I visited a maker of bench equipment that sells from a catalogue to schools, labs and small shops. It wants a six-axis collaborative robot arm with a two-finger gripper, to tend machines and carry samples and bottles beside people, without a fence. It plans on 4,000 a year.

**Work**
- Reach 850 mm. Payload 5 kg, with its centre at the tool face.
- Every joint turns 360° each way, at up to 180°/s.
- The arm returns to a taught point within ±0.1 mm.
- It measures forces to 50 N and moments to 10 N m at the tool.
- The gripper carries a half-litre water bottle: 0.52 kg, 60 mm across its waist and 66 mm at its widest. It presses with at least 15 N a side. Users will want fingers for their own parts, a few at a time.
- If the power is cut, neither arm nor load may fall.

**Fitting in**
- Arm and gripper, with whatever holds them to the table: 25 kg at most, the schools' lifting limit.
- It stands on slotted tables (slots 30 mm apart, M6 slot nuts) and takes no more than 230 mm square.
- The same foot must fit existing pedestals: four M8 on a 132 mm circle, with two 8 mm dowels on that circle.
- Tool face to ISO 9409-1-50-4-M6.
- The customer's control cabinet exists. It gives 48 V, 20 A continuous, and a two-wire serial bus through one cable. An emergency stop slows the arm, then cuts the 48 V. Ordinary work should take about 200 W.

**Surroundings and safety**
- Dust and splashes: IP54 for the arm. The gripper may be open.
- The arm must be fit for approval to ISO 10218-1. Hands will touch it all day.
- Schools have no robot technician. A faulty joint must come out with hand tools.

**Cost**
Works cost of arm and gripper, without the cabinet: under €7,000.

## Design

**What 5 kg at full stretch asks**

I set the link lengths at 425 and 392.2 mm, with a 99.7 mm wrist. With the arm level and the tool pointing down, the tool axis lies 917 mm out in the arm's plane, so 850 mm is reached short of full stretch.

The shoulder is the hardest case. The load asks 5 × 9.81 × 0.917 = 45 N m. The links beyond the shoulder, estimated at 14 kg, add about 61 N m, which makes 106 N m. At wrist 1 the tool face can stand 141 mm from the axis, so the load asks 5 × 9.81 × 0.141 = 6.9 N m. With the links it is about 9.5 N m.

**Two joint sizes, three of each**

Belts from motors in the base would lighten the arm, but six belt paths through joints that turn 360° each way are hard to seal and to service. I put a complete drive in each joint.

One size for all six would be cheapest to tool. But a large joint weighs about 2.5 kg more than a wrist joint, and three of them out at 0.85 m add 3 × 2.5 × 9.81 × 0.85 = 63 N m to a shoulder that already needs 106. Six sizes would mean six sets of tools. So there are two: 116 mm housings for base, shoulder and elbow, and 75 mm housings for the wrists.

The upper arm lies 137.8 mm beside the base axis, twice 68.9 mm. That is both the height and the port length of the large housing, so one casting serves three joints. The wrists have three different castings: the second has a longer port, and the first a barrel 5 mm longer than the third's.

**A gear without play, hollow in the middle**

A planetary gear with 3 arcminutes of play would let the tool move 0.8 mm at 917 mm, against ±0.1 mm wanted. I take strain wave gears, 101 to 1, with crossed rollers between their rings that also carry the link's tilting moment. The large gear's mean rating is 108 N m and the small one's is 11 N m.

At 180°/s the motor turns 30 × 101 = 3,030 rpm. The large motor is rated at 3,100 rpm and 1.6 N m. With a third lost in the gear it gives 1.6 × 101 × 2/3 = 108 N m. The small motor gives more than its gear may carry, so the gear sets the limit there.

A large joint at full torque and speed draws 108 × 3.14 / (2/3) / 48 = 10.6 A. Shoulder and elbow lifting together take about 14 A of the 20 A.

**Holding still when the rail is cut**

A spring-applied disc brake on the motor shaft must hold 106 / 101 = 1.05 N m. At a friction of 0.35 and a radius of 25 mm its two faces need 60 N, and a magnet strong enough to pull that off. I use a pin that a small spring lifts into the path of a four-armed star on the motor shaft. At the start of its stroke the solenoid meets about 0.4 N and gives 0.85 N when hot. It takes 9 W to pull in and 0.6 W to hold, so six brakes cost under 4 W of the 200 W.

A dead stop would break the gear, so a wave spring clamps the star between two bronze shims and lets it slip. With 320 N it would slip at 1.7 N m, and with the gear's loss added a hard stop would reach about 260 N m. A friction above about 0.16, instead of 0.15, would then pass the gear's momentary 284. So the spring clamps with 260 N, and the star slips at 2 × 0.15 × 260 N × 18 mm = 1.4 N m. That is about 140 N m at the joint, 1.3 times the need, and a hard stop reaches about 210 N m. Under the spring of each large joint lies a shim ring, 0.5 mm thick at a friction of 0.15. Each 0.1 mm changes the force by 5%, so rings of 0.1 to 1 mm make up for a friction of 0.18 to 0.12. Ten M4 screws hold the gear by friction: 10 × 3,750 N × 0.15 × 51 mm = 287 N m.

**Castings at the corners, tubes between**

The housings are hollow tees with a stator cup and ribs inside. At 12,000 large ones a year, milling from solid wastes most of the metal. High-pressure die casting cannot take the sand core, and its trapped gas blisters in heat treatment. So they are A356, gravity die cast round a sand core, treated to T6 and machined. The walls are 4 mm (3.5 mm at the wrists), and the gear seat and stator bore are turned together so that motor and gear share an axis. The elbow bend is made the same way.

The long stretches are drawn 6061-T6 tube with 3 mm walls, 86 mm across in the upper arm and 75 mm in the forearm. Under the 5 kg the upper tube's own bending lowers the tool by about 0.12 mm. A 60 mm tube would triple that. Turned ends are laser welded on.

**Ten seams that open with a hex key**

Bolted flanges would need screw heads outside the skin or access from within. Instead, V teeth on one flange enter pockets in the other, with one wider tooth so that the seam closes only one way. Two half clamps with 30° faces and two screws pull the flanges together. A rubber band covers each clamp and seals with a thin lip at each edge. At the six turning seams it runs against a PTFE slide ring. Caps sit on foam gaskets. The shoulders beside the bands and the plate's edges are broken by 0.4 mm for hands.

**Wires that twist**

The joints turn 360° each way and no further, so slip rings for up to 20 A would be cost and wear for nothing. Power and bus run from board to board through the hollow shafts, in fixed liners of 19 and 9 mm bore. The tightest run has 178 mm free, which is 360 / 0.178 = 2,020°/m. Each run is held on both sides of its joint and lies loose between. The wrists hang behind a 5 A fuse on the elbow's board. A second processor on each drive board can shut the motor off and drop the brake alone.

**The tool end**

The tool plate hangs on four spokes, 3 mm wide, with foil strain gauges.

In the gripper a servo turns one pinion between two racks: 0.4 N m / 7.2 mm / 2 = 28 N a jaw, of which about 25 N should reach the bottle. Its self-locking worm keeps the grip without power. The jaws open to 72 mm. The fingers are printed PETG on two screws each, so a user can print others.

**Where the money is saved**

The cost aim decides for shared joint modules and bought gears, motors and bearings. It also sets the processes for the small pieces: sintered end plates and racks, blanked stars and shims, moulded caps.

**Building and mending**

Gear, shaft, bearings and rotor are built as a unit on the bench, where every press has an anvil. The unit slides into the housing from the output side. Brake and board follow from the other end. The joints are then clamped together from the foot up, with the wires threaded through, and the caps go on once the wires are plugged and tied. To change a joint, switch off and prop the arm, slide off the bands, unplug and untie the wires under the caps and open the clamps. About 14 kg hangs on the shoulder's clamps, so two props of adjustable height must come in the box, one for the upper arm and one for the forearm, each fit to carry the whole 14 kg. They aren't in the model yet. At every joint but the elbow the plug is wider than the way through the shaft, so its contacts must be pushed out of the housing before the wires can be drawn out.

**Verdicts**

- Reach: met, 917 mm with the tool pointing down.
- Payload: not yet shown, with little to spare: 106 of 108 N m at 917 mm. Both rest on estimates, the links' 14 kg and the third lost in the gear, which must be measured before release. With the wrist slantwise the tool reaches 958 mm, where 5 kg uses up the rest. The gears' life ratings are only 67 N m at the shoulder and 7.8 N m at wrist 1, so long work with the full load far out wears them sooner: at 106 N m the shoulder's lasts (67 / 106)³, a quarter as long. Their life in the customer's work must be worked out. At wrist 1 a full load may stand only about 40 mm off the face, so heavier tools mean less load.
- Speed: met by the motors only on a full 48 V, 3,030 of 3,100 rpm, and just missed under full load. With shoulder and elbow lifting, the 6 m foot cable loses 14 × 12 × 0.0175 / 2.25 = 1.3 V, which leaves about 3,015 rpm. The large motor needs a faster winding, or the cable thicker cores. The gears are rated at 2,000 rpm, so their life at full speed is to be tested.
- Travel: met at each joint. There are no hard stops and links can meet, so the controller must keep them apart. Wire life is to be tested.
- ±0.1 mm: to be tested.
- Force sensing: to be tested. Spokes stiff enough for 10 N m strain only about 40 microstrain at 50 N.
- Bottle: opening met, 72 mm against 66. Grip worked out at 25 N against 15, to be tested. Users' own fingers: met, two M3 screws hold each.
- Power cut: holding torque met on paper. It rests on friction, so slip must be measured on every joint. In each large joint the shim ring under the spring is changed until the star slips at 1.4 N m: a third above the 1.05 needed, and a quarter below the 284 × 2/3 / 101 = 1.87 that the gear bears. From 0.15 the friction may then drift down to 0.11 or up to 0.20. The drift with wear and damp is to be tested. A joint can turn 90 / 101 = 0.9° before the pin catches, 14 mm at the tool from the shoulder alone, plus any slip. The servo's worm keeps hold of the load; how far creep of the PETG fingers eases the grip is to be tested.
- Mass: not shown until weighed. Arm, plate and gripper are estimated at 20.6 + 1.55 + 0.55 = 22.7 kg, 9% under the 25.
- Table, pedestal and tool face: met, with a 200 mm square plate against 230, M6 holes to the 30 mm slots, M8 and dowel holes on 132 mm, and four M6 on 50 mm at the tool.
- Supply: 20 A met by calculation for lifting with shoulder and elbow. All three large joints at full torque and speed would draw 32 A, so the controller must plan moves within the limit. 200 W is to be tested.
- IP54 and ISO 10218-1: to be tested. No sensor counts turns, so a joint moved by force while unpowered must have its turn confirmed. At 180°/s and 917 mm the tool passes people at 2.9 m/s, and a hand can be caught between links. So both processors in each joint must limit speed and force beside people and stop the arm on contact, which is still to be programmed; the limits are to be worked out and measured, and will slow the work. How warm the housings get under hands must be measured too.
- Joint change: possible with hand tools, but the plug contacts make it slow. Whether school staff can do it is to be tested.
- Cost: not costed, so the €7,000 stays open until every piece and the assembly are priced. Shared modules, bought drives and pressed or moulded small pieces serve it.

design.py (build123d, millimetres) builds the pieces and their assembly, and ends with product, the parts list, where each made piece names the folder of its shop programs. Part 1 of 3:

FILE: design.py
"""Six-axis collaborative arm, 850 mm reach and 5 kg payload, on its plate, with a two-finger gripper."""
import math
from collections import defaultdict
from types import SimpleNamespace as Sizes

from build123d import *


# ---------------------------------------------------------------- axes
SHOULDER_HEIGHT, UPPER_ARM, FOREARM = 162.5, 425, 392.2
UPPER_OFFSET, FOREARM_OFFSET, WRIST_OFFSET = 137.8, 7, 133.3  # sideways from axis 1
WRIST_LENGTH, TOOL_LENGTH = 99.7, 99.6
POSE = {"base": -33, "shoulder": 10, "elbow": -135, "wrist 1": -125, "wrist 2": 10, "wrist 3": 45}  # from the arm stretched upright
TRAVEL, SPEED, RATIO = 360, 180, 101  # no hard stops: links can meet within the travel, and the controller keeps them apart

# ---------------------------------------------------------------- fits and screws
PRESS, PILOT, SNUG, BOND = 0.015, 0.025, 0.01, 0.03  # a side: interference, play of a spigot, play of a seat that centres the gear, glue line
BEARING_SEAT, BEARING_FLOAT, EASE = 0.004, 0.005, 0.02  # a side: k5 under an inner ring, H6 round a floating outer ring, relief over which a bearing slides to its seat
LEAD = 0.5  # lead-in chamfer
EDGE, EDGE_RUN = 0.4, 0.3  # chamfer on the cut edges that a hand meets, and how far it runs on past the skin
# Screws in metal are class 10.9, set with medium thread locker. M4 and M3 are tightened to 4.3 and 1.8 N m in the gears' steel, and to 3 and 1.3 N m in aluminium.
PITCH = {2: 0.4, 2.5: 0.45, 3: 0.5, 4: 0.7, 6: 1, 8: 1.25}
TAP_DRILL = {2: 1.6, 2.5: 2.05, 3: 2.5, 4: 3.3, 6: 5, 8: 6.8}
CLEARANCE = {2: 2.4, 2.5: 2.9, 3: 3.4, 4: 4.5, 6: 6.6, 8: 8.5}
COUNTERBORE = {2: 4.2, 2.5: 4.9, 3: 6, 4: 7.5, 6: 11, 8: 14}
HEAD = {2: (3.8, 1.5), 2.5: (4.5, 2), 3: (5.5, 2.5), 4: (7, 3), 6: (10, 5), 8: (13, 6)}  # ISO 4762: diameter, key
RUN_OUT = 2  # pitches of core hole under a thread
DOWEL_D, DOWEL_L = 3, 8  # locate the output flanges and the jaw guide

# ---------------------------------------------------------------- toothed V couplings under the black rings; z = 0 in the middle of the seam
FLANK = math.tan(math.radians(30))  # teeth and clamp faces
CLAMP_SPLIT, CLAMP_AIR, CLAMP_CORNER, TOOTH_RELIEF, SLIDE_T, SLIDE_WALL, SLIDE_SPIGOT = 1, 0.5, 2, 4, 0.7, 1, 1.5
LARGE_SEAM = Sizes(name="Large", r=58, gap=13.8, rim=47, neck=43, half=2.7, band=42.5, pilot=31, bore=27, spigot=6, shoulder=6.5, cove=1.5,
                   teeth=16, odd=2.5, root=0.9, face=0.6, tip=-1.1, apex=-1.6, clamp_bore=44.6, clamp_r=56.6, clamp_w=12, screw=4, screw_l=16, screw_r=52, seat=6)
MID_SEAM = Sizes(name="Forearm", r=46, gap=12, rim=37, neck=34.5, half=2.3, band=33, pilot=26, bore=22, spigot=6, shoulder=6.5, cove=1.5,
                 teeth=16, odd=2, root=0.9, face=0.6, tip=-0.8, apex=-1.3, clamp_bore=35.5, clamp_r=44.6, clamp_w=10.6, screw=3, screw_l=10, screw_r=41.2, seat=4.5)
SMALL_SEAM = Sizes(name="Small", r=37.5, gap=8, rim=28.5, neck=26.5, half=1.3, band=25.5, pilot=18, bore=15, spigot=4, shoulder=3.5, cove=0,
                   teeth=12, odd=2, root=0.5, face=0.3, tip=-0.3, apex=-0.7, clamp_bore=27, clamp_r=36.1, clamp_w=6.2, screw=2.5, screw_l=10, screw_r=32.4, seat=4.5)
RING_T, RING_GRIP = 1.7, 0.5  # the black bands are stretched on the clamps
LIP_ROOM, LIP_SQUEEZE, LIP_ROOT, LIP_TIP, LIP_LEAN = 0.9, 0.25, 0.95, 0.35, 0.85  # only a thin lip at each edge is bent; it leans inward, and so cannot leave the seam

# ---------------------------------------------------------------- joint modules; z from the output seam toward the cap, x toward the side port
LARGE = Sizes(
    name="Large", seam=LARGE_SEAM, wall=4, blend=22, rim=35, slant=25,  # housing; rim and cap are measured from the port's axis
    cap_top=64, cap_tilt=12, cap_dome=400, cap_edge=11, cap_draft=1.5, post_r=50, posts=(45, 135, 225, 315), cap_posts=(25, 15, 15, 25),
    gear="strain wave reducer, hat type 25 with crossed roller bearing, 200 and 202 teeth, 67 N m at 2000 rpm, mean 108 N m, peak 157 N m, momentary 284 N m",
    flange_top=11, ring_low=9, gear_low=15, hat_low=34, hat_top=37, seat=43, web=7, deck=77,  # heights
    gear_r=55, race_r=42, roller=5, rollers=36, ring_r=41, pitch_r=32, seal_r=46, seal_h=5, cam=(13, 22), ball=6, balls=23,  # gear
    bolt=4, bolt_l=35, bolt_r=51, bolts=10, out_l=12, out_r=36.6, outs=16, out_seat=3.5,  # gear and flange screws
    front=(20, 26, -2.5, 7), rear=(15, 21, 35, 7), cam_r=16.5, bore_r=11.5, liner_r=10.5, gasket=(90, 1.5),  # shaft; bearings: radii, z, width
    motor="frameless servo motor set 76 x 22, 16 poles, 48 V, 1.6 N m, peak 4.5 N m, 0.11 N m/A, 3100 rpm",
    stator_r=38, air_r=26, rotor_r=20, stack=(50, 72), coil=5, poles=16,  # motor
    star_r=42.4, star_hub=25, washer_r=21, key=(4, 1.2), clip=(14.3, 1.5),  # clutch of the brake: at a friction of 0.15 it slips at 1.4 N m
    wave=Sizes(radii=(15.5, 19.4), t=0.45, count=5.5, force=260, high=5.95, free=7.9, shim=0.5),  # that is 140 N m at the joint, 1.3 times the level arm with its load
    code_r=24, magnet_bore=16.5, sensor_at=190,  # code ring
    brake_r=44.5, brake_at=180, pin_d=6, pin_l=22, pin_head=10, pin_rib=14,  # brake pin
    board_r=53.4, board_flat=44, tie_at=12, shaft_plug=(29, -3), port_plug=(25, 21), fused_plug=(4, -44), motor_plug=(17.5, -25), reader_plug=(38, 0), plug_h=22, clip_at=315, clip_post=15, clip_d=4,  # board
    phase_wire="AWG16 silicone", phase_amps=14.5, rated=108, peak=150)  # 14.5 A x 0.11 N m/A x 101 x 2/3 in the gear; 20 A at the peak
SMALL = Sizes(
    name="Small", seam=SMALL_SEAM, wall=3.5, blend=11, rim=26.5, slant=23,
    cap_top=55, cap_tilt=0, cap_dome=300, cap_edge=9, cap_draft=2, post_r=30, posts=(60, 180, 300), cap_posts=(20, 20, 20),
    gear="strain wave reducer, hat type 14 with crossed roller bearing, 200 and 202 teeth, 7.8 N m at 2000 rpm, mean 11 N m, peak 28 N m, momentary 54 N m",
    flange_top=6.5, ring_low=5.2, gear_low=9, hat_low=23, hat_top=25, seat=29, web=6, deck=52,  # heights
    gear_r=35, race_r=25.5, roller=3, rollers=36, ring_r=25, pitch_r=18, seal_r=28.5, seal_h=4, cam=(7.5, 13.5), ball=3.2, balls=23,  # gear
    bolt=3, bolt_l=25, bolt_r=32, bolts=6, out_l=8, out_r=21.7, outs=8, out_seat=2.7,  # gear and flange screws
    front=(10, 16, -1.5, 7), rear=(8.5, 13, 23, 5), cam_r=9.75, bore_r=6.25, liner_r=5.5, gasket=(55, 1.5),  # shaft
    motor="frameless torque motor 50 x 14, bore 26, 48 V, 0.42 N m at 4.4 A and 3800 rpm, peak 1.2 N m",
    stator_r=25, air_r=17.5, rotor_r=13, stack=(34, 48), coil=4, poles=20,  # motor
    star_r=26, star_hub=14, washer_r=12.5, key=(3, 1), clip=(8.1, 1),  # the star clears the corners of the posts by 1.1; its clutch slips at 0.19 N m
    wave=Sizes(radii=(9, 12.4), t=0.3, count=3.5, force=60, high=4, free=6.9, shim=0),  # that is 19 N m at the joint
    code_r=13.5, magnet_bore=9.5, sensor_at=30,  # code ring
    brake_r=28.5, brake_at=120, pin_d=5, pin_l=13, pin_head=10, pin_rib=11,  # brake pin
    board_r=33.4, board_flat=27, tie_at=11, shaft_plug=(-13, 10), port_plug=(13, 14), motor_plug=(14, -16), reader_plug=(20, 0), plug_h=15, clip_at=180, clip_post=8, clip_d=2.2,  # board
    phase_wire="AWG22 silicone", phase_amps=1.9, rated=11, peak=28)
LARGE_HOUSING = Sizes(name="Large housing", size=LARGE, height=UPPER_OFFSET / 2, port=UPPER_OFFSET / 2, extra=0)
WRIST_HEIGHT, WRIST_EXTRA = 51, 5
WRIST_3_HOUSING = Sizes(name="Wrist three housing", size=SMALL, height=WRIST_HEIGHT, port=WRIST_LENGTH - WRIST_HEIGHT, extra=0)
WRIST_1_HOUSING = Sizes(name="Wrist one housing", size=SMALL, height=WRIST_HEIGHT + WRIST_EXTRA, port=WRIST_3_HOUSING.port, extra=WRIST_EXTRA)
WRIST_2_HOUSING = Sizes(name="Wrist two housing", size=SMALL, height=WRIST_HEIGHT, port=WRIST_OFFSET - FOREARM_OFFSET - WRIST_1_HOUSING.height, extra=0)
CROTCH = 2.5  # blend between barrel and port where it is tightest
RIB_W, STATOR_LEDGE, LEAD_SLOT, LEAD_HOLE, POST_THREAD = 7, 1.2, 14, 3.4, 7
WEB_COVE = 4  # where the large housing's web meets the wall of the port
SLOTS, AIR_GAP = 18, 0.6
GROOVE_DRAFT, PUNCH_LAND = 6, 0.25  # sintered end plates
STAR_RISE, SHIM_T, KEY_AT, KEY_PLAY, TAB_CORNER = 4.75, 1, 180, 0.1, 0.5  # the star lies between two bronze shims that are keyed to the shaft
WAVE_TURNS, WAVE_PRELOAD, CREST_GAP = 5, 0.4, 0.02  # the crest-to-crest spring under them is squeezed 1.55 mm or more, even over the thinnest setting shim, so 0.1 mm of wear costs at most 6.5 % of its force
GUIDE_RIM, GUIDE_WEB, GUIDE_SOCKET, GUIDE_PLAY, END_PLAY, LINER_GRIP = 1, 1.5, 5, 0.15, 0.3, 0.3  # wire guide under the front bearing
GATE_FLAT = 0.8  # a flat on its rim keeps the stub of the gate clear of the flange
PIN_HEAD_H, PIN_STROKE, PIN_PLAY, PIN_LEAD, ROD_D = 4, 3, 0.04, 0.3, 2
SPRING_D, SPRING_WIRE, SPRING_COILS, SPRING_FREE, SPRING_L = 4, 0.25, 14, 16, 7  # 0.48 N on the lowered pin and 0.32 N on the raised one; pin and plunger weigh 0.09 N
STAR_ARMS, STAR_T, STAR_TIP_W, STAR_ROOT_W, STAR_PLAY = 4, 1.5, 4, 7, 0.1  # light, because the pin stops it dead
POST_AF, POST_STUD, POST_L, BOARD_T = 5, 6, 20, 1.6
TIE_SLOT, TIE_BRIDGE = (7, 1.8), 2  # at the board's flat, where the wires are tied clear of the brake star
CLIP_T, CLIP_W, CLIP_REACH = 1, 6, 6.5  # P clip between the two halves of a cap post
FOOT_CLIP, ELBOW_CLIP = Sizes(name="Foot", clip_d=4.8), Sizes(name="Elbow", clip_d=2.4)  # each clip is a little smaller than the bundle that it grips
SOLENOID_L, SOLENOID_W, SOLENOID_R, SOLENOID_NOSE, SOLENOID_AIR = 20, 14, 5, (2, 0.5), 0.4  # it stands through a notch in the board; its nose stops the pin
SOLENOID_EARS, EAR_T, PLUNGER_D, PLUNGER_L, POLE_H, SOLENOID_OHMS = (-9, -1, 12.5), 2.5, 5, 14, 7, 16
EAR_BOSS_R, EAR_AIR = 2, 0.5  # two bosses hold the frame off the board's copper
STOP_WALL, STOP_PLAY, STOP_VENT_R = 0.8, 0.3, 1  # a vented cup on the frame keeps the plunger in when the cap points down
SOLENOID_SCREWS, SOLENOID_PINS = [(-4, -10.2), (-4, 10.2)], [(-7.6, -1.27), (-7.6, 1.27)]  # from the brake pin
READER_T, READER_SCREW, TRACK_T, GROMMET_WALL = 3, 5.5, 2, 1.5
CODE_H, CODE_T, CODE_LIP, CODE_WALL, CODE_AIR, SET_SCREW, SET_SCREW_L, SET_SCREW_KEY = 7, 3, 1, 2.5, 2, 2, 3, 0.9  # code ring of the motor
SENSOR_OUT = 2  # its sensor lies outside the rim, in a turning field of 32 to 77 mT
CAP_WALL, CAP_BEAD, CAP_BEAD_H, CAP_SKIRT, CAP_FLOOR, CAP_WELL, CAP_NOTCH, GASKET_T, GASKET_GAP = 2, 1.7, 3.2, 1, 3, 3.6, 10, 2, 1.3
CAP_PANEL, CAP_PAD = (128, 178), (136, 158)  # raised panel on the wrist caps, degrees
CAP_PANEL_Z, CAP_PAD_TOP, CAP_RIB_R, CAP_RIB = (5, 44), 34, 2, 1  # a round rib runs along its edge, from the bead to the screw

# ---------------------------------------------------------------- plate, foot, tubes and bend
PLATE_W, PLATE_T = 200, 15
PLATE_CORNER = 1  # breaks the four upright edges
PLATE_HOLES = [(sx * x, sy * y) for x, y in ((90, 90), (60, 90), (60, 60)) for sx in (-1, 1) for sy in (-1, 1)]  # M6, table slots at 30 pitch
PLATE_SINK, TABLE_SCREW_L = 7, 16
TABLE_Z = TABLE_SCREW_L + PLATE_SINK - PLATE_T  # the table's face; the screws reach down to its slot nuts
FOOT_R, FOOT_EDGE, FOOT_CONE, FOOT_BORE, FOOT_ROOF = 74.5, 21, 80, 53, LARGE_SEAM.shoulder
FOOT_SEAM = SHOULDER_HEIGHT - LARGE_HOUSING.height
FOOT_BOLT_R, FOOT_FLOOR, FOOT_SEAT, FOOT_POCKET_R, FOOT_POCKET_AT, FOOT_FLARE = 66, 24, 16, 10.5, 69, 28  # four M8 on a 132 circle
FOOT_DOWEL, FOOT_DOWEL_DEPTH, FOOT_SLOT, CABLE_D, CABLE_Z, CABLE_HOLE = 8, 9, 10, 10, 11, 15
EARTH_R, EARTH_ANGLES, LUG_T, LOCK_WASHER = 37.5, (150, 210), 0.8, (2.15, 4, 0, 0.5)  # earth and screen screws; toothed washers bite through the anodising
UPPER_R, FORE_R, TUBE_WALL, TUBE_LAP = 43, 37.5, 3, 8
UPPER_END = Sizes(seam=LARGE_SEAM, tube=UPPER_R, land=2.5, cone=17, length=30, web=2)  # web
ELBOW_END = Sizes(seam=MID_SEAM, tube=FORE_R, land=4, cone=14, length=26, web=2)  # web
WRIST_END = Sizes(seam=SMALL_SEAM, tube=FORE_R, land=0, cone=0, length=7, web=6)  # no cone backs this flange, so its web takes the wrist's moment out to the tube
BEND_IN, BEND_OUT, BEND_WALL, BEND_FULLNESS = UPPER_OFFSET - FOREARM_OFFSET - LARGE_HOUSING.height, 66, 4, 0.55  # seams from the crossing of the axes
UPPER_TUBE = UPPER_ARM - 2 * (LARGE_HOUSING.port + UPPER_END.length)
FORE_TUBE = FOREARM - BEND_OUT - WRIST_1_HOUSING.port - ELBOW_END.length - WRIST_END.length
LABEL_H, LABEL_ARC, LABEL_AT = 65, 160, 200
MOUNT_W, MOUNT_PAD, MOUNT_H = 9.5, 1.6, 4  # the wires that twist with the elbow and with the tool are tied to these

# ---------------------------------------------------------------- tool flange, ISO 9409-1-50-4-M6; z = 0 on the tool face, x toward the socket
TOOL_SEAM = WRIST_HEIGHT - TOOL_LENGTH
FACE_R, FACE_H, FACE_BOLT_R, FACE_RECESS_R, FACE_RECESS, FACE_DOWEL, FACE_THREAD = 31.5, 6.5, 25, 15.75, 6.2, 6, 8
TOOL_LIP, TOOL_LIP_R, TOOL_GAP = -10.5, 37, 0.5
TOOL_BACK, TOOL_BACK_R, TOOL_BOSS_R, TOOL_PIN_R, TOOL_PIN_L, TOOL_SEAL = -14.5, 35, 15, 4, 3, (68, 1.5)
TOOL_BORE_R, TOOL_ROOM_R, TOOL_SCREW_R, TOOL_SCREW_SEAT = 35.5, 28.6, 32.2, -41.4
CELL_Z, CELL_T, CELL_HUB_R, CELL_RING_R, CELL_SPOKE, CELL_AIR, CELL_SCREW_R, CELL_SINK = -22, 6, 16, 22.5, 3, 0.5, 8.5, 3.5  # force element
CELL_RELIEF_R, CELL_RELIEF = (15.5, 23), 2  # thins the spokes: about 40 microstrain at 50 N, and 800 at 10 N m
CELL_RECESS_R, CELL_LAND = (23, 26.5), 5  # the board lies only on its bare rim and on a land at each screw
CELL_DOWEL, CELL_DOWEL_R, CELL_DOWEL_L = 5, 9.5, 10  # carries the torque of axis 6
GAUGE_R, GAUGE_W, GAUGE_T, GAUGE_SLOT = 14.3, 2.6, 0.15, (16, 4.5)  # foil on the spokes, and the way of its plug through the board
TOOL_BOARD_R, TOOL_BOARD_SCREW_R, TOOL_MOUNT_AT, TOOL_MOUNT_Z = 28.2, 25, 40, -34.5
SOCKET_Z, SOCKET_SEAT, SOCKET_FLAT, SOCKET_PITCH, PLUG_H, PLUG_L, PLUG_TURN = -35, 36, 12, 0.5, 17, 20, -135  # M8, eight pins
NUT_R, NUT_Z, NUT_FLUTES = 5.2, (2.5, 9), 18  # coupling nut of the plug

# ---------------------------------------------------------------- gripper; z = 0 on the tool face, x up, the jaws run along y
ADAPTER_R, ADAPTER_T, ADAPTER_SKIRT, ADAPTER_SINK = 35.5, 10, 6, 6.5
BODY_H, BODY_W, BODY_FRONT, GUIDE_FRONT, BODY_CORNER = 41, 60, 35, 39, 2
BODY_PILOT_R, BODY_PILOT = 13, 9  # the whole gripper plugs into the adapter
LOCK_ANGLES, LOCK_Z, LOCK_SEAT, LOCK_THREAD = (135, 225), 5, 26.5, 7.5  # and is held by two screws from the rim
GUIDE_SCREWS, GUIDE_DOWELS, GUIDE_SINK = [(0, y) for y in (-25, -15, 15, 25)], [(9, -24), (-9, 24)], 2.1
GUIDE_HOLE, DATUM_H, DATUM_GAP, JAW_LIP = 10, 2, 12, (2, 1)  # the servo's pilot bore, two datum ribs for the carriages and a lip for each rail fix the mesh within 0.15
RAIL_W, RAIL_H, RAIL_WAIST, RAIL_PITCH, RAIL_END, RAIL_SINK = 7, 4.8, 5.8, 15, 10, 2.3  # miniature ball rail, size 7
CARRIAGE_W, CARRIAGE_H, CARRIAGE_GAP, CARRIAGE_L, CARRIAGE_BLOCK, CARRIAGE_HOLES, CARRIAGE_THREAD = 17, 8, 1.5, 22.5, 13.5, (12, 8), 2.5  # its short carriage
CARRIAGE_SPAN = 23  # two to a jaw: 28 N at the finger tip puts 243 N on each, a fifth of its static rating
RAIL_X, CARRIAGE_Y, RAIL_PLAY = 11.75, 2, 0.03  # the carriages stand on the guide, the rails run with the jaws; the preloaded balls are left out
SERVO_TOP, SERVO_L, SERVO_W, SERVO_BACK, SERVO_SHAFT, SERVO_SCREWS, SERVO_SEAT = 17, 36.5, 20, 12, 6, [(1, -7.5), (1, 7.5)], 9
SERVO_CORNER, SERVO_PILOT, WORM_X, WORM_Z, MOTOR_D, MOTOR_END = 4.2, 3, 10, 23.5, 13, 24  # its motor lies across it, on the worm's axis
SPLINE_TEETH, SPLINE_RADII = 25, (2.95, 2.65)  # 25T servo spline
MODULE, PINION_TEETH, BACKLASH = 0.8, 18, 0.08
PINION_R = MODULE * PINION_TEETH / 2
RACK_Z, RACK_BACK, RACK_ENDS, PINION_W = (GUIDE_FRONT + CARRIAGE_H, 52), RAIL_X + RAIL_W / 2 + JAW_LIP[0], (-51, 31), 4.5
JAW_SCREWS, JAW_RANGE = [(RAIL_X, -18), (RAIL_X, 17)], (-6, 30)
FINGER_BACK, FINGER_SEAT, FINGER_TIP, FINGER_FACE, FINGER_SKIN, FINGER_STRUT, FINGER_BAYS = 50, 63.5, 245, -30, 2.2, 2, 13
FINGER_PLAN = [(29, FINGER_BACK), (29, 66), (-14, 82), (FINGER_FACE, 96), (FINGER_FACE, FINGER_TIP), (-40, FINGER_TIP), (-52, 108), (-59, 84), (-38, FINGER_BACK)]  # y, z
FINGER_SIDE = [(19.6, FINGER_BACK), (19.6, 76, 0, 25), (6, 116, 0, 25), (6, FINGER_TIP), (-6, FINGER_TIP), (-6, 112), (1, 99, 0, 25), (1, FINGER_BACK)]  # x, z
LATTICE = (84, 242)
POD_Z, POD_DEPTH, POD_PLATE_T, POD_WALL, POD_CORNER, POD_BEVEL, POD_POST = (19, 60), 22.5, 1.5, 2, 5, 4, 8
POD_ROOM_CORNER, POD_COVE, POD_ROOT = 3.5, 1, 0.5  # inside radii: upright corners, both edges of the bevel, roots of the screw wells
POD_SCREWS, POD_CABLE, POD_HOLE, LEAD_D = [(-22, 27), (22, 27)], (-19, 39), 8, 4.5  # y, z
BOTTLE_Z = 193  # the bottle hangs on the fingers by the step above its waist
BOTTLE = [(0, -88), (24, -92), (33, -90, 0, 6), (33, -22), (30, -15), (30, 6), (33, 6), (33, 72, 0, 50), (12.5, 94), (12.5, 102), (14.5, 102), (14.5, 114, 1), (0, 114)]
BOTTLE_RIBS = [*((34.5, z) for z in range(-74, -25, 11)), (34.5, 55), (33, 65)]

UP, DOWN = (Align.CENTER, Align.CENTER, Align.MIN), (Align.CENTER, Align.CENTER, Align.MAX)
FLIP, ALONG_X = Rot(180, 0, 0), Rot(0, 90, 0)
QUARTER = (1, math.sqrt(0.5), 1)  # weights of a quarter circle


# ================================================================ sketches and features that pieces share
def polar(r, angle):
    return r * math.cos(math.radians(angle)), r * math.sin(math.radians(angle))


def circle_of(r, count, start=0):
    return [polar(r, start + 360 * k / count) for k in range(count)]


def eased(corners):
    """Corners (u, v), (u, v, chamfer) or (u, v, 0, radius) as points, each with the centre of the arc that leads to it, or None."""
    path = []
    for before, corner, after in zip(corners[-1:] + corners, corners, corners[1:] + corners[:1]):
        point = Vector(corner[:2])
        if len(corner) == 2:
            path.append((point, None))
            continue
        back, on = ((Vector(other[:2]) - point).normalized() for other in (before, after))
        half = math.acos(back.dot(on)) / 2
        leg = corner[2] or corner[3] / math.tan(half)
        centre = None if corner[2] else point + (back + on).normalized() * (corner[3] / math.sin(half))
        path += [(point + back * leg, None), (point + on * leg, centre)]
    return path


def outline(corners, plane=Plane.XZ):
    path = eased(corners)
    with BuildSketch(plane) as sketch:
        with BuildLine():
            for (start, _), (end, centre) in zip(path[-1:] + path, path):
                if centre is None:
                    Line(start, end)
                else:
                    ThreePointArc(start, centre + ((start + end) / 2 - centre).normalized() * (end - centre).length, end)
        make_face()
    return sketch.sketch


def turned(corners, at=Location(), mode=Mode.ADD, arc=360):
    revolve(at * outline(corners), Axis.Z.located(at), arc, mode=mode)


def band(inner, outer, low, high, edge=0):
    return [(r, z, edge) if edge else (r, z) for r, z in ((inner, low), (outer, low), (outer, high), (inner, high))]


def drilled(d, depth):
    Cylinder(d / 2, depth, align=DOWN, mode=Mode.SUBTRACT)


def tapped(d, depth):
    drilled(d, depth)
    drilled(TAP_DRILL[d], depth + RUN_OUT * PITCH[d])


def sunk(d, sink, depth):
    drilled(COUNTERBORE[d], sink)
    drilled(CLEARANCE[d], depth)


def countersunk(d, lead):
    Cone(d / 2 - lead, d / 2 + lead, 2 * lead, align=DOWN, mode=Mode.SUBTRACT)


def from_above(spots, z):
    return [Pos(x, y, z) for x, y in spots]


def from_below(spots, z):
    return [Pos(x, y, z) * FLIP for x, y in spots]


def make_ring(*sizes):
    with BuildPart() as ring:
        turned(band(*sizes))
    return ring.part


# ================================================================ couplings
def vee(c, r):
    """Half the width of the two flanges at a radius."""
    return c.half + (c.rim - r) * FLANK


def tooth_flats(c):
    """Angle and extra width of each tooth: one is wider and clocks the seam."""
    return [(360 * k / c.teeth, 0 if k else c.odd) for k in range(c.teeth)]


def toothed_side(c):
    return [(c.pilot - PILOT, -c.spigot, LEAD), (c.pilot - PILOT, c.tip), (c.rim, c.tip), (c.rim, c.half), (c.neck, vee(c, c.neck))]


def vee_radius(c, half):
    return c.rim - (half - c.half) / FLANK


def pocketed_side(c):
    """From the shoulder over the neck to the face; under the arm's full moment the neck is a cove, against fatigue."""
    neck = [(vee_radius(c, c.gap / 2), -c.gap / 2, 0, c.cove)] if c.cove else [(c.neck, -c.gap / 2), (c.neck, -vee(c, c.neck))]
    return [(c.rim, -c.gap / 2), *neck, (c.rim, -c.half), (c.rim, c.face)]


def pocketed_bore(c):
    floor = c.apex - 0.3
    return [(c.band - 0.5, c.face), (c.band - 0.5, floor), (c.pilot, floor, LEAD)]


def cut_teeth(c):
    """Leaves V teeth standing on the rim of a toothed flange."""
    turned(band(c.band - TOOTH_RELIEF, c.band, c.tip - 1, c.root), mode=Mode.SUBTRACT)
    with BuildPart(mode=Mode.PRIVATE) as gaps:
        turned(band(c.band - 1, c.rim + 1, c.tip - 0.2, c.root))
        for angle, flat in tooth_flats(c):
            extrude(Rot(0, 0, angle) * tooth(c, flat), c.rim, dir=(*polar(1, angle), 0), mode=Mode.SUBTRACT)
    add(gaps.part, mode=Mode.SUBTRACT)


def tooth(c, flat):
    top = c.root + 0.2
    wide = flat / 2 + (top - c.apex) / FLANK
    crest = [(flat / 2, c.apex), (-flat / 2, c.apex)] if flat else [(0, c.apex)]
    return outline([(-wide, top), (wide, top), *crest], Plane.YZ.offset(c.band - 3))


def shoulder_back(c):
    """The inner face of the wall that carries a pocketed flange."""
    return -c.gap / 2 - c.shoulder


def shoulder_edge(c):
    """The chamfer where the shoulder of a seam meets the skin."""
    return [(c.r - EDGE, -c.gap / 2), (c.r + EDGE_RUN, -c.gap / 2 - EDGE - EDGE_RUN)]


def break_shoulder(c, at):
    start, end = shoulder_edge(c)
    turned([start, end, (c.r + 1, end[1]), (c.r + 1, 0), (start[0], 0)], at, Mode.SUBTRACT)


def add_pocketed_flange(c, at):
    """A V flange with its pilot bore and pockets."""
    low = shoulder_back(c)
    break_shoulder(c, at)
    turned([(c.pilot - 1, low + 1), (c.rim, low + 1), *pocketed_side(c), (c.pilot - 1, c.face)], at)
    turned([(0, c.face), *pocketed_bore(c), (c.pilot, low - 0.5), (0, low - 0.5)], at, Mode.SUBTRACT)
    with BuildPart(mode=Mode.PRIVATE) as pockets:
        for angle, flat in tooth_flats(c):
            extrude(Rot(0, 0, angle) * tooth(c, flat), c.rim - c.band + 4, dir=(*polar(1, angle), 0))
    add(at * pockets.part, mode=Mode.SUBTRACT)


def clamp_thread(c):
    return c.screw_l - c.seat + 1


def make_clamp(c):
    inner, floor, side = c.clamp_bore, c.rim + CLAMP_AIR, c.clamp_w / 2
    with BuildPart() as clamp:
        turned([(inner, -side), (c.clamp_r, -side, 0.3), (c.clamp_r, side, 0.3), (inner, side),
                (inner, vee(c, inner)), (floor, vee(c, floor)), (floor, -vee(c, floor)), (inner, -vee(c, inner))], arc=180)
        split(bisect_by=Plane.ZX.offset(CLAMP_SPLIT / 2))
        with BuildSketch(Plane.YZ.offset(c.screw_r)), Locations((c.seat + c.r / 2, 0)):
            RectangleRounded(c.r, COUNTERBORE[c.screw], CLAMP_CORNER)
        extrude(amount=c.r, mode=Mode.SUBTRACT)
        with Locations(clamp_screw_place(c)):
            Cylinder(COUNTERBORE[c.screw] / 2, c.r, align=UP, mode=Mode.SUBTRACT)
            drilled(CLEARANCE[c.screw], c.seat)
        with Locations(Pos(-c.screw_r, CLAMP_SPLIT / 2, 0) * Rot(90, 0, 0)):
            tapped(c.screw, clamp_thread(c))
    return clamp.part


def clamp_screw_place(c):
    return Pos(c.screw_r, c.seat, 0) * Rot(-90, 0, 0)


def band_sizes(c, turning):
    """Radii of a band, and the faces on which it seals; at a turning seam the slide ring takes part of the gap."""
    return c.clamp_r - RING_GRIP, c.clamp_r - RING_GRIP + RING_T, -c.gap / 2, c.gap / 2 - SLIDE_T * turning


def make_seam_ring(c, turning):
    inner, outer, low, high = band_sizes(c, turning)
    edge = [(inner, -LIP_ROOM), (outer - LIP_ROOT, -LIP_ROOM), (outer - LIP_LEAN - LIP_TIP, LIP_SQUEEZE), (outer - LIP_LEAN, LIP_SQUEEZE), (outer, -LIP_ROOM)]
    with BuildPart() as ring:
        turned([*((r, low - z) for r, z in edge), *((r, high + z) for r, z in edge[::-1])])
    return ring.part


def slide_ring_outside(s):
    face = s.seam.gap / 2
    return [(s.gear_r + 0.055, face + SLIDE_SPIGOT, 0.3), (s.gear_r + 0.055, face), (s.seam.r, face), (s.seam.r, face - SLIDE_T)]


def make_slide_ring(s):
    side = slide_ring_outside(s)
    with BuildPart() as ring:
        turned([(s.gear_r - SLIDE_WALL, side[0][1]), *side, (s.gear_r - SLIDE_WALL, side[-1][1])])
    return ring.part


# ================================================================ housings and caps
def tee(r, low, high, port, crotch, blend):
    """A barrel along z and a port along x of one radius. The blend between them widens from the crotch to the flanks."""
    def reach(w):
        return blend + w * (r + crotch - blend) / r

    def across(corners):
        return Solid.extrude(Face(Wire.make_polygon([(x, -2 * r, z) for x, z in corners])), (0, 4 * r, 0))

    barrel = Solid.make_cylinder(r, high - low, Plane((0, 0, low), (1, 0, 0), (0, 0, 1)))
    neck = Solid.make_cylinder(r, port, Plane((0, 0, 0), (0, 1, 0), (1, 0, 0)))
    far = r + 1
    faces = [*barrel.faces().filter_by(Plane.XY), neck.faces().filter_by(Plane.YZ).sort_by(Axis.X)[-1]]
    faces += (barrel.faces().filter_by(GeomType.CYLINDER)[0] - across([(0, -blend), (far, -reach(far)), (far, reach(far)), (0, blend)])).faces()
    faces += (neck.faces().filter_by(GeomType.CYLINDER)[0] & across([(blend, 0), (reach(far), -far), (port + 5, -far), (port + 5, far), (reach(far), far)])).faces()
    for y in (-r, r):
        for way in (-1, 1):
            rows = [[(w, v, way * reach(w)), (w, v, way * w), (reach(w), v, way * w)] for w, v in ((r, 0), (r, y), (0, y))]
            faces.append(Face.make_bezier_surface(rows, [[a * b for b in QUARTER] for a in QUARTER]))
        faces.append(Face(Wire([Edge.make_line((0, y, -blend), (0, y, blend)),
                                *(Edge.make_tangent_arc((0, y, way * blend), (0, 0, -way), (blend, y, 0)) for way in (-1, 1))])))
    return Solid(Shell(faces)).fix()


def rim_plane(s, height=0):
    """The slanted face on which the cap sits."""
    return Plane(Pos(0, 0, height + s.rim) * Rot(0, -s.slant, 0))


def port_place(h):
    return Pos(h.port, 0, h.height) * ALONG_X


def housing_skin(h, low):
    c = h.size.seam
    return Pos(0, 0, h.height) * tee(c.r, low - h.height, c.r + 20, h.port - c.gap / 2, CROTCH, h.size.blend)


def port_webs(h):
    """The web runs on along both flanks, and takes the arm's moment straight from the wall of the port"""
    s, c = h.size, h.size.seam
    x = h.port + shoulder_back(c) - WEB_COVE
    y = math.sqrt((c.r - s.wall / 2 + WEB_COVE) ** 2 - x ** 2)
    with BuildPart(mode=Mode.PRIVATE) as webs:
        with BuildSketch(Plane.XY.offset(s.seat)):
            Polygon((0, 0), (x, y), (h.port, y), (h.port, c.r), (0, c.r), align=None)
            Circle(s.bolt_r, mode=Mode.SUBTRACT)
            with Locations((x, y)):
                Circle(WEB_COVE, mode=Mode.SUBTRACT)
            mirror(about=Plane.XZ)
        extrude(amount=s.web)
    return webs.part


def housing_room(h, past=1):
    s, c = h.size, h.size.seam
    hollow = Pos(0, 0, h.height) * tee(c.r - s.wall, -h.height - past, c.r + 20 + past, h.port, CROTCH + 0.5, s.blend)
    room = hollow.split(Plane.YZ.offset(h.port + shoulder_back(c)), Keep.BOTTOM)
    return room - port_webs(h) if s is LARGE else room


def cradle(s, stock=0):
    """Web, stator cup and ribs inside a housing"""
    cup, edge, bore = s.stator_r + s.wall, s.seam.r - s.wall / 2, s.stator_r - 2 * STATOR_LEDGE
    with BuildPart(mode=Mode.PRIVATE) as inside:
        turned([(bore, s.seat - stock), (edge, s.seat - stock), (edge, s.seat + s.web), (cup, s.seat + s.web, 0, 1.5), (cup, s.deck + stock), (bore, s.deck + stock)])
        with BuildSketch(Plane.XY.offset(s.seat + 1)):
            for angle, width in [*((a, RIB_W) for a in s.posts), (s.brake_at, s.pin_rib)]:
                with Locations(Rot(0, 0, angle) * Pos((s.stator_r + edge - 0.5) / 2, 0)):
                    RectangleRounded(edge - 0.5 - s.stator_r, width, 2)
        extrude(amount=s.deck + stock - s.seat - 1)
        with BuildSketch(), Locations((cup / 2, 0)):  # the motor's leads pass along this slot as the stator goes in
            RectangleRounded(cup + 1, LEAD_SLOT, 1.5)
        extrude(amount=s.deck + stock, mode=Mode.SUBTRACT)
        if s is LARGE:  # a flat on the web clears the tool that bores the port
            split(bisect_by=Plane.YZ.offset(s.seam.r - s.wall), keep=Keep.BOTTOM)
    return inside.part


def gear_pocket(s):
    return [(s.gear_r + SNUG, s.seam.gap / 2, LEAD), (s.gear_r + SNUG, s.seat), (s.stator_r + BOND, s.seat, LEAD), (s.stator_r + BOND, s.stack[1]),
            (s.stator_r - STATOR_LEDGE, s.stack[1]), (s.stator_r - STATOR_LEDGE, s.deck + 2)]


def gear_bolts(s):
    return circle_of(s.bolt_r, s.bolts, 180 / s.bolts)


def post_spots(s):
    return [polar(s.post_r, angle) for angle in s.posts]


def make_housing(h):
    s, c = h.size, h.size.seam
    skin, room, inside = housing_skin(h, c.gap / 2), housing_room(h), cradle(s)
    with BuildPart() as housing:
        add(skin)
        add(room, mode=Mode.SUBTRACT)
        add(inside)
        split(bisect_by=rim_plane(s, h.height), keep=Keep.BOTTOM)
        add_pocketed_flange(c, port_place(h))
        break_shoulder(c, FLIP)
        turned([(0, 0), (c.r - 1, 0), (c.r - 1, c.gap / 2), *gear_pocket(s), (0, s.deck + 2)], mode=Mode.SUBTRACT)
        with Locations(from_below(gear_bolts(s), s.seat)):
            drilled(s.bolt, s.web + 1)
        with Locations(from_below([(s.bolt_r, 0)], s.seat)):  # way of the output encoder's lead
            drilled(LEAD_HOLE, s.web + 1)
        with Locations(from_above(post_spots(s), s.deck)):
            tapped(3, POST_THREAD)
        with Locations(from_above([polar(s.brake_r, s.brake_at)], s.deck)):
            drilled(s.pin_d, s.pin_l + SPRING_L)
            countersunk(s.pin_d, PIN_LEAD)
    return housing.part


def cap_body(s, inset=0, low=-10):
    """The domed cone of a cap, or with an inset the room in it."""
    r, wide, taper = s.seam.r + 0.3 - inset, s.seam.r + 20, math.tan(math.radians(s.cap_draft))
    crown = Pos(0, 0, s.cap_top - inset) * Rot(0, -s.cap_tilt, 0)
    with BuildPart(mode=Mode.PRIVATE) as body:
        turned([(0, low), (r - low * taper, low), (r - 90 * taper, 90), (0, 90)])
        with BuildSketch(Plane.XZ, mode=Mode.PRIVATE) as sky:
            with BuildLine():
                top = Bezier((0, 0), (wide / 2, 0), (wide, -wide ** 2 / (2 * s.cap_dome)))
                Polyline(top @ 1, (wide, 60), (0, 60), (0, 0))
            make_face()
        revolve(crown * sky.sketch, Axis.Z.located(crown), mode=Mode.SUBTRACT)
        fillet([e for e in body.edges() if e.length > 2 * r and e.center().Z > s.rim], s.cap_edge - inset)
    return body.part


def cap_floors(s):
    """Place of each cap screw's floor, on top of its post."""
    height = LARGE_HOUSING.height if s is LARGE else WRIST_HEIGHT
    return [Pos(*spot, s.deck + POST_L + BOARD_T + length - height) for spot, length in zip(post_spots(s), s.cap_posts)]


def rim_slice(s, r, low, high, draft=0):
    """The part of an upright cylinder or cone that lies between two planes beside the rim."""
    lean = 60 * math.tan(math.radians(draft))
    with BuildPart(mode=Mode.PRIVATE) as disc:
        turned([(0, s.rim - 60), (r + lean, s.rim - 60), (r - lean, s.rim + 60), (0, s.rim + 60)])
        split(bisect_by=rim_plane(s).offset(low))
        split(bisect_by=rim_plane(s).offset(high), keep=Keep.BOTTOM)
    return disc.part


def cap_outside(s):
    body, disc = cap_body(s), rim_slice(s, s.seam.r + CAP_BEAD, -CAP_SKIRT, CAP_BEAD_H, 0.6)
    bead = fillet(disc.faces().filter_by(GeomType.PLANE).sort_by(Axis.Z)[-1].edges(), 1)
    taper = math.tan(math.radians(s.cap_draft))
    with BuildPart(mode=Mode.PRIVATE) as cap:
        add(body)
        for floor, angle in zip(cap_floors(s), s.posts):  # each screw lies in a notch that is open to the side
            with BuildSketch(Plane(floor * Pos(0, 0, CAP_FLOOR) * Rot(0, 0, angle))), Locations((CAP_NOTCH / 2, 0)):
                SlotCenterToCenter(CAP_NOTCH, 2 * CAP_WELL)
            extrude(amount=20, taper=-3, mode=Mode.SUBTRACT)
        add(bead)
        if s is SMALL:
            low, high = CAP_PANEL_Z
            for (start, end), rise, top in ((CAP_PANEL, 0.5, high), (CAP_PAD, 0.9, CAP_PAD_TOP)):
                r = s.seam.r + 0.3 + rise
                turned([(r - 3, low), (r - low * taper, low), (r - top * taper, top), (r - 3, top)], Rot(0, 0, start), arc=end - start)
            with Locations(Rot(0, 0, CAP_PANEL[1]) * Pos(s.seam.r + 0.3 + CAP_RIB - CAP_RIB_R - low * taper, 0, low) * Rot(0, -s.cap_draft, 0)):
                Cylinder(CAP_RIB_R, high - low + LEAD, align=UP)
        split(bisect_by=rim_plane(s).offset(-CAP_SKIRT))
    return cap.part


def cap_inside(s):
    body, ledge = cap_body(s, CAP_WALL), rim_slice(s, s.seam.r + 0.5, -CAP_SKIRT - 1, GASKET_GAP, 0.6)
    with BuildPart(mode=Mode.PRIVATE) as room:
        add(body)
        for floor, angle in zip(cap_floors(s), s.posts):
            with BuildSketch(Plane(floor * Rot(0, 0, angle))):
                with Locations((CAP_NOTCH / 2, 0)):
                    SlotCenterToCenter(CAP_NOTCH, 2 * (CAP_WELL + 1.4))
            extrude(amount=25, taper=-3, mode=Mode.SUBTRACT)
        with Locations(cap_floors(s)):
            Cone(CLEARANCE[3] / 2 + 0.05, CLEARANCE[3] / 2, CAP_FLOOR, align=UP)
        add(ledge)
    return room.part


def make_cap(s):
    outside, inside = cap_outside(s), cap_inside(s)
    with BuildPart() as cap:
        add(outside)
        add(inside, mode=Mode.SUBTRACT)
    return cap.part


def gasket_radii(s):
    return [(r / math.cos(math.radians(s.slant)), r) for r in (s.seam.r - 0.2, s.seam.r - 3.4)]


def make_cap_gasket(s):
    outer, inner = gasket_radii(s)
    with BuildPart() as gasket:
        with BuildSketch():
            Ellipse(*outer)
            Ellipse(*inner, mode=Mode.SUBTRACT)
        extrude(amount=GASKET_T)
    return gasket.part


# ================================================================ gear unit
def race(s):
    """Height of the crossed rollers, and half the diagonal of their track."""
    return s.hat_low - 1.4 * s.roller, s.roller / math.sqrt(2)


def reader_screws(s):
    return [(s.bolt_r - 0.5, -READER_SCREW), (s.bolt_r - 0.5, READER_SCREW)]


def output_screws(s):
    return circle_of(s.out_r, s.outs, 180 / s.seam.teeth)


def output_dowel(s):
    return polar(s.out_r, 180 / s.seam.teeth - 180 / s.outs)


def cut_race(s, play):
    z, half = race(s)
    half += play
    turned([(s.race_r - half, z), (s.race_r, z - half), (s.race_r + half, z), (s.race_r, z + half)], mode=Mode.SUBTRACT)


def make_gear_outer_ring(s):
    with BuildPart() as ring:
        turned([(s.seal_r, s.gear_low, 0.3), (s.gear_r, s.gear_low, 0.3), (s.gear_r, s.hat_low), (s.race_r + 0.3, s.hat_low),
                (s.race_r + 0.3, s.gear_low + s.seal_h), (s.seal_r, s.gear_low + s.seal_h)])
        cut_race(s, 0.02)
        with Locations(from_below([*gear_bolts(s), (s.bolt_r, 0)], s.gear_low)):
            drilled(CLEARANCE[s.bolt], s.seat)
        with Locations(from_below(reader_screws(s), s.gear_low)):
            drilled(2, 5)
    return ring.part


def make_gear_rollers(s):
    z, _ = race(s)
    with BuildPart() as rollers:
        turned(band(s.race_r - 0.15, s.race_r + 0.15, z - 0.5, z + 0.5))
        with Locations([Rot(0, 0, 360 * (k + 0.5) / s.rollers) * Pos(s.race_r, 0, z) * Rot(0, 45 if k % 2 else -45, 0) for k in range(s.rollers)]):
            Cylinder(s.roller / 2, s.roller - 0.3)
    return rollers.part


def make_gear_output_ring(s):
    step = s.cam[1] + 0.5
    with BuildPart() as ring:  # 202 inner teeth
        turned([(s.pitch_r + 0.15, s.ring_low), (s.ring_r, s.ring_low, 0.3), (s.ring_r, s.hat_low - 0.5), (s.pitch_r + 1.2, s.hat_low - 0.5), (s.pitch_r + 1.2, step), (s.pitch_r + 0.15, step)])
        cut_race(s, 0.06)
        with Locations(from_below(output_screws(s), s.ring_low)):
            drilled(s.bolt, 2 * s.bolt + 0.5)
        with Locations(from_below([output_dowel(s)], s.ring_low)):  # the flange's dowel slips in here
            drilled(DOWEL_D + 0.02, DOWEL_L / 2 + LEAD)
    return ring.part


def make_flexspline(s):
    inner, cup, low = s.pitch_r - 0.8, s.pitch_r - 0.3, s.cam[0] - 0.5
    with BuildPart() as hat:  # 200 outer teeth, drawn round
        turned([(inner, low), (s.pitch_r + 0.05, low), (s.pitch_r + 0.05, s.cam[1]), (cup, s.cam[1] + 1), (cup, s.hat_top - 0.5, 0, 0.5), (s.race_r + 1, s.hat_top - 0.5),
                (s.race_r + 1, s.hat_low), (s.gear_r, s.hat_low), (s.gear_r, s.hat_top), (inner, s.hat_top, 0, 1)])
        with Locations(from_above([*gear_bolts(s), (s.bolt_r, 0)], s.hat_top)):
            drilled(CLEARANCE[s.bolt], s.seat)
    return hat.part


def make_wave_generator(s):
    outer = s.pitch_r - 0.85
    centre = outer - 0.8 - s.ball / 2
    with BuildPart() as generator:  # oval cam in its flexible ball bearing, drawn round
        turned(band(s.cam_r, centre - s.ball / 2 + 0.3, *s.cam, 0.3))
        turned(band(centre + s.ball / 2 - 0.3, outer, *s.cam))
        with Locations((0, 0, sum(s.cam) / 2)), PolarLocations(centre, s.balls, 180 / s.balls):
            Sphere(s.ball / 2, rotation=(0, 0, 90))
    return generator.part


def make_gear_seal(s):
    low, high = s.gear_low + 0.5, s.gear_low + s.seal_h
    with BuildPart() as seal:
        turned([(s.ring_r + 0.6, low), (s.seal_r + 0.05, low), (s.seal_r + 0.05, high), (s.seal_r - 1, high), (s.seal_r - 1, low + 1),
                (s.ring_r + 1.4, low + 1), (s.ring_r + 1, high - 0.5), (s.ring_r - 0.15, high - 0.5), (s.ring_r - 0.15, high - 1.2)])
    return seal.part


def make_track(s):
    return make_ring(s.ring_r + BOND, s.seal_r, 0, TRACK_T)

def make_reader(s):
    half = math.degrees(8 / s.bolt_r)
    with BuildPart() as reader:
        turned(band(s.seal_r + 0.6, s.gear_r - 0.3, s.gear_low - READER_T, s.gear_low), Rot(0, 0, -half), arc=2 * half)
        with Locations(from_above(reader_screws(s), s.gear_low)):
            drilled(2.2, READER_T)
    return reader.part


def guide_ledge(s):
    return s.front[2] - END_PLAY - GUIDE_RIM


def output_flange_bore(s):
    """The register on the gear's output ring and the seat of the floating front bearing, bored together."""
    register, seat, low = s.ring_r + SNUG, s.front[1] + BEARING_FLOAT, guide_ledge(s)
    return [(register, s.flange_top, 0.3), (register, s.ring_low), (seat, s.ring_low, 0.3), (seat, low), (s.front[1] - 1.5, low), (s.front[1] - 1.5, -s.seam.spigot)]


def make_output_flange(s):
    c = s.seam
    with BuildPart() as flange:
        turned([*toothed_side(c), (c.neck, s.flange_top), *output_flange_bore(s)])
        cut_teeth(c)
        with Locations(from_below(output_screws(s), c.tip)):
            sunk(s.bolt, s.out_seat - c.tip, s.ring_low - c.tip)
        with Locations(from_below([output_dowel(s)], c.tip)):
            drilled(DOWEL_D, s.ring_low - c.tip)
    return flange.part


def star_z(s):
    return s.deck + STAR_RISE


def hub_top(s):
    return star_z(s) - SHIM_T - s.wave.high - s.wave.shim


def clip_z(s):
    return star_z(s) + STAR_T + SHIM_T


def shaft_top(s):
    return s.deck + POST_L - CODE_AIR - CODE_LIP


def stem(s):
    """Radius of the shaft above the rear bearing."""
    return s.rear[0] - EASE


def shaft_outside(s):
    """From the encoder end to the output end, without the circlip's groove."""
    rear, front, collar = s.rear[0] + BEARING_SEAT, s.front[0] + BEARING_SEAT, s.front[0] + 1.5
    shoulder, relief = s.front[2] + s.front[3], s.rear[2] + s.rear[3]
    return [(stem(s), shaft_top(s), LEAD), (stem(s), relief), (rear, relief), (rear, s.rear[2]), (s.cam_r + PRESS, s.rear[2], 0.3), (s.cam_r + PRESS, s.cam[0]),
            (collar, s.cam[0]), (collar, shoulder), (front, shoulder), (front, s.front[2], LEAD)]


def shaft_mouth(s):
    wide = s.front[0] - 2.5
    return [(wide, s.front[2], 0.3), (wide, s.front[2] + s.front[3]), (s.bore_r, s.front[2] + s.front[3] + wide - s.bore_r)]


def keyway_place(s):
    """The centre of the keyway's round end, on its floor; x runs toward the shaft's end."""
    return Rot(0, 0, KEY_AT) * Pos(stem(s) - s.key[1], 0, star_z(s) - 2 * SHIM_T) * ALONG_X * Rot(0, 0, 180)


def make_shaft(s):
    with BuildPart() as shaft:
        turned([*shaft_outside(s), *shaft_mouth(s), (s.bore_r, shaft_top(s))])
        turned(band(s.clip[0], s.cam_r, clip_z(s) - 0.1, clip_z(s) + s.clip[1]), mode=Mode.SUBTRACT)  # DIN 471 groove
        with BuildSketch(Plane(keyway_place(s))), Locations((POST_L / 2, 0)):
            SlotCenterToCenter(POST_L, s.key[0])
        extrude(amount=s.key[1] + 1, mode=Mode.SUBTRACT)
    return shaft.part


def end_plate_underside(s):
    hub = s.rear[1] + 3
    return [(hub, s.rear[2]), (hub, s.hat_top), (s.gear_r, s.hat_top), (s.gear_r, s.seat - LEAD), (s.gear_r - PUNCH_LAND, s.seat - LEAD), (s.gear_r - PUNCH_LAND - LEAD, s.seat)]


def end_plate_bore(s):
    _, outer, low, width = s.rear
    return [(outer + SNUG, low, LEAD), (outer + SNUG, low + width), (outer - 1.2, low + width), (outer - 1.2, s.seat)]


def end_plate_grooves(s):
    """Inner radius, outer radius and depth: relief over the flexspline's diaphragm, groove of the gasket."""
    middle = sum(s.gasket) / 2
    return [(s.rear[1] + 3.5, s.race_r, 0.5), (middle - 1, middle + 1, 0.8 * s.gasket[1])]


def make_end_plate(s):
    with BuildPart() as plate:
        turned([*end_plate_underside(s), *end_plate_bore(s)[::-1]])
        for inner, outer, depth in end_plate_grooves(s):
            lean = depth * math.tan(math.radians(GROOVE_DRAFT))
            turned([(inner - lean, s.hat_top), (outer + lean, s.hat_top), (outer, s.hat_top + depth), (inner, s.hat_top + depth)], mode=Mode.SUBTRACT)
        with Locations(from_above([*gear_bolts(s), (s.bolt_r, 0)], s.seat)):
            drilled(CLEARANCE[s.bolt], s.seat)
    return plate.part


def raceway(sizes, play=0):
    """The land of an inner ring, with the groove in which the balls run."""
    inner, outer, _, width = sizes
    land = inner + 0.3 * (outer - inner) + play
    return [(land, 0.4), (land, 0.3 * width), (land - 0.12 * (outer - inner), width / 2, 0, 0.25 * width), (land, 0.7 * width), (land, width - 0.4)]


def make_bearing_inner(sizes):
    (inner, _, _, width), track = sizes, raceway(sizes)
    with BuildPart() as ring:
        turned([(inner, 0, 0.3), (track[0][0], 0, 0.3), *track[1:-1], (track[0][0], width, 0.3), (inner, width, 0.3)])
    return ring.part


def make_bearing_outer(sizes):
    inner, outer, _, width = sizes
    ring = outer - 0.3 * (outer - inner)
    with BuildPart() as sealed:  # in one with its seals and its row of balls
        turned([(ring, 0), (outer, 0, 0.3), (outer, width, 0.3), (ring, width), (ring, width - 0.4), *raceway(sizes, 0.05)[::-1], (ring, 0.4)])
    return sealed.part


def make_o_ring(bore, cord):
    with BuildPart() as ring:
        Torus((bore + cord) / 2, cord / 2)
    return ring.part


# ================================================================ motor, brake, encoder and board
def make_stator(s):
    low, high = s.stack
    with BuildPart() as stator:
        turned(band(s.air_r, s.stator_r, low, high))
        with Locations((0, 0, low)), PolarLocations(s.air_r, SLOTS, 180 / SLOTS):
            Box(2.4, 1.2, high - low, align=UP, mode=Mode.SUBTRACT)
    return stator.part


def make_winding(s):
    """One end of the eighteen coils."""
    with BuildPart() as winding:
        turned([(s.air_r + 1.3, 0), (s.stator_r - 1.6, 0), (s.stator_r - 1.6, s.coil, 0.8), (s.air_r + 1.3, s.coil, 0.8)])
        with Locations((0, 0, 1)), PolarLocations(s.air_r, SLOTS, 180 / SLOTS):
            Box(s.stator_r, 0.9, s.coil, align=UP, mode=Mode.SUBTRACT)
    return winding.part


def make_rotor(s):
    low, high = s.stack[0] - 2, s.stack[1] + 2
    with BuildPart() as rotor:
        turned(band(s.rotor_r, s.air_r - AIR_GAP, low, high))
        with Locations((0, 0, low)), PolarLocations(s.air_r - AIR_GAP, s.poles, 180 / s.poles):
            Box(4, 0.6, high - low, align=UP, mode=Mode.SUBTRACT)
    return rotor.part


def rotor_hub_outside(s):
    low, stop, nose = s.rear[2] + s.rear[3], s.stack[0] - 2, s.rear[0] + 1.4
    return [(s.rotor_r - BOND, hub_top(s), LEAD), (s.rotor_r - BOND, stop), (s.rotor_r + 1.5, stop), (s.rotor_r + 1.5, low + 2), (nose, low + 2), (nose, low)]


def make_rotor_hub(s):
    side = rotor_hub_outside(s)
    with BuildPart() as hub:
        turned([(stem(s) - PRESS, side[0][1], 0.3), *side, (stem(s) - PRESS, side[-1][1], 0.3)])
    return hub.part


def star_outline(s):
    root, side = STAR_ROOT_W / 2, STAR_TIP_W / 2
    tip = math.sqrt(s.star_r ** 2 - side ** 2)
    arm = [(s.star_hub, -root, 0, 3), (tip, -side, 0, 1), (tip, side, 0, 1), (s.star_hub, root, 0, 3)]
    return [(x * cos - y * sin, x * sin + y * cos, *rest) for cos, sin in circle_of(1, STAR_ARMS) for x, y, *rest in arm]


def make_brake_star(s):
    with BuildPart() as star:
        extrude(outline(star_outline(s), Plane.XY), STAR_T, dir=(0, 0, 1))
        Hole(stem(s) + STAR_PLAY)
    return star.part


def shim_bore(s):
    """Radius of the bore; half the width of the tab in it, and how near the tab comes to the axis."""
    return stem(s) + STAR_PLAY, s.key[0] / 2 - KEY_PLAY, stem(s) - s.key[1] + 2 * KEY_PLAY


def make_brake_shim(s):
    bore, half, tip = shim_bore(s)
    with BuildPart() as shim:
        with BuildSketch():
            Circle(s.washer_r)
            Circle(bore, mode=Mode.SUBTRACT)
            with Locations((bore, 0)):
                RectangleRounded(2 * (bore - tip), 2 * half, TAB_CORNER)
        extrude(amount=SHIM_T)
    return shim.part


def make_wave_washer(s):
    """One flat wire, coiled crest to crest; its waves rise out of a flat seat at each end."""
    w, steps = s.wave, round(8 * s.wave.count)
    high = w.high + WAVE_PRELOAD - w.t
    lead = (high - w.t - CREST_GAP) / (WAVE_TURNS - 1)

    def height(turns):
        trough = 0 if turns < 1 else lead * (turns - 1) + w.t + CREST_GAP
        crest = lead * turns if turns < WAVE_TURNS - 1 else high
        return trough + (crest - trough) * math.sin(math.pi * w.count * turns) ** 2

    turns = [k / steps for k in range(WAVE_TURNS * steps + 1)]
    rims = [Edge.make_spline([(*polar(r, 360 * u), height(u)) for u in turns], parameters=turns) for r in w.radii]
    with BuildPart() as washer:
        extrude(Face.make_surface_from_curves(*rims), w.t, dir=(0, 0, 1))
    return washer.part


def make_circlip(s):
    with BuildPart() as clip:
        turned(band(s.clip[0], s.rear[0] + 3, 0, s.clip[1]), Rot(0, 0, 8), arc=344)
        with Locations([polar(s.rear[0] + 1.4, angle) for angle in (-18, 18)]):
            Hole(0.8)
    return clip.part


def pin_outside(s):
    shank = s.pin_d / 2 - PIN_PLAY
    return [(shank, -s.pin_l, PIN_LEAD), (shank, 0), (s.pin_head / 2, 0), (s.pin_head / 2, PIN_HEAD_H, PIN_LEAD)]


def make_brake_pin(s):
    with BuildPart() as pin:
        turned([(0, -s.pin_l), *pin_outside(s), (0, PIN_HEAD_H)])
    return pin.part


def make_brake_spring():
    return make_ring(SPRING_D / 2 - SPRING_WIRE, SPRING_D / 2, 0, SPRING_L)


SOLENOID_LOW = PIN_HEAD_H + PIN_STROKE + SOLENOID_NOSE[1]
PLUNGER_LOW = SOLENOID_LOW + POLE_H + 0.1


def make_solenoid():
    stop, pole, top, (inner, outer, half) = PIN_HEAD_H + PIN_STROKE, SOLENOID_LOW + POLE_H, SOLENOID_LOW + SOLENOID_L, SOLENOID_EARS
    bore, back, ears = PLUNGER_D / 2 + 0.05, PLUNGER_LOW + PLUNGER_L + PIN_STROKE + STOP_PLAY, POST_L - EAR_AIR
    with BuildPart() as solenoid:  # a coil between the two limbs of its frame; the cone of the pole is drawn flat
        with BuildSketch(Plane.XY.offset(SOLENOID_LOW)):
            Circle(SOLENOID_R)
            with Locations((-SOLENOID_R / 4, 0)):
                RectangleRounded(1.5 * SOLENOID_R, SOLENOID_W, 0.8)
        extrude(amount=SOLENOID_L)
        with BuildSketch(Plane.XY.offset(ears)), Locations(((inner + outer) / 2, 0)):
            RectangleRounded(outer - inner, 2 * half, 2)
        extrude(amount=EAR_AIR - EAR_T)
        with Locations(from_above(SOLENOID_SCREWS, ears)):
            Cylinder(EAR_BOSS_R, EAR_AIR, align=UP)
        turned(band(0, SOLENOID_NOSE[0], stop, SOLENOID_LOW))
        turned(band(STOP_VENT_R, bore + STOP_WALL, top, back + STOP_WALL))
        turned([(0, stop), (ROD_D / 2 + 0.1, stop), (ROD_D / 2 + 0.1, pole), (bore, pole), (bore, back), (0, back)], mode=Mode.SUBTRACT)
        with Locations(from_above(SOLENOID_SCREWS, POST_L)):
            drilled(2, EAR_T)
        with Locations(from_above(SOLENOID_PINS, ears)):
            Cylinder(0.4, EAR_AIR + BOARD_T + 1, align=UP)
    return solenoid.part


def make_plunger():
    low, rod, core = PLUNGER_LOW, ROD_D / 2, PLUNGER_D / 2
    with BuildPart() as plunger:  # only bears on the pin's flat head, so the two bores need not be in line
        turned([(0, PIN_HEAD_H), (rod, PIN_HEAD_H, 0.3), (rod, low), (core, low), (core, low + PLUNGER_L), (0, low + PLUNGER_L)])
    return plunger.part


def set_screw_place(s):
    """The outer end of the code ring's set screw, which a key reaches through the side port."""
    return Pos(stem(s) + SET_SCREW_L, 0, shaft_top(s) + CODE_LIP - (CODE_H + CODE_T) / 2) * ALONG_X


def make_code_ring(s):
    end, bore, hub = shaft_top(s), s.rear[0], s.rear[0] + CODE_WALL
    top = end + CODE_LIP
    with BuildPart() as ring:  # its lip on the shaft's end sets the gap to the sensor
        turned([(bore, top - CODE_H, 0.3), (hub, top - CODE_H), (hub, top - CODE_T), (s.code_r, top - CODE_T), (s.code_r, top), (s.bore_r + 0.5, top), (s.bore_r + 0.5, end), (bore, end)])
        with Locations(set_screw_place(s)):
            drilled(SET_SCREW, SET_SCREW_L + 1)
    return ring.part
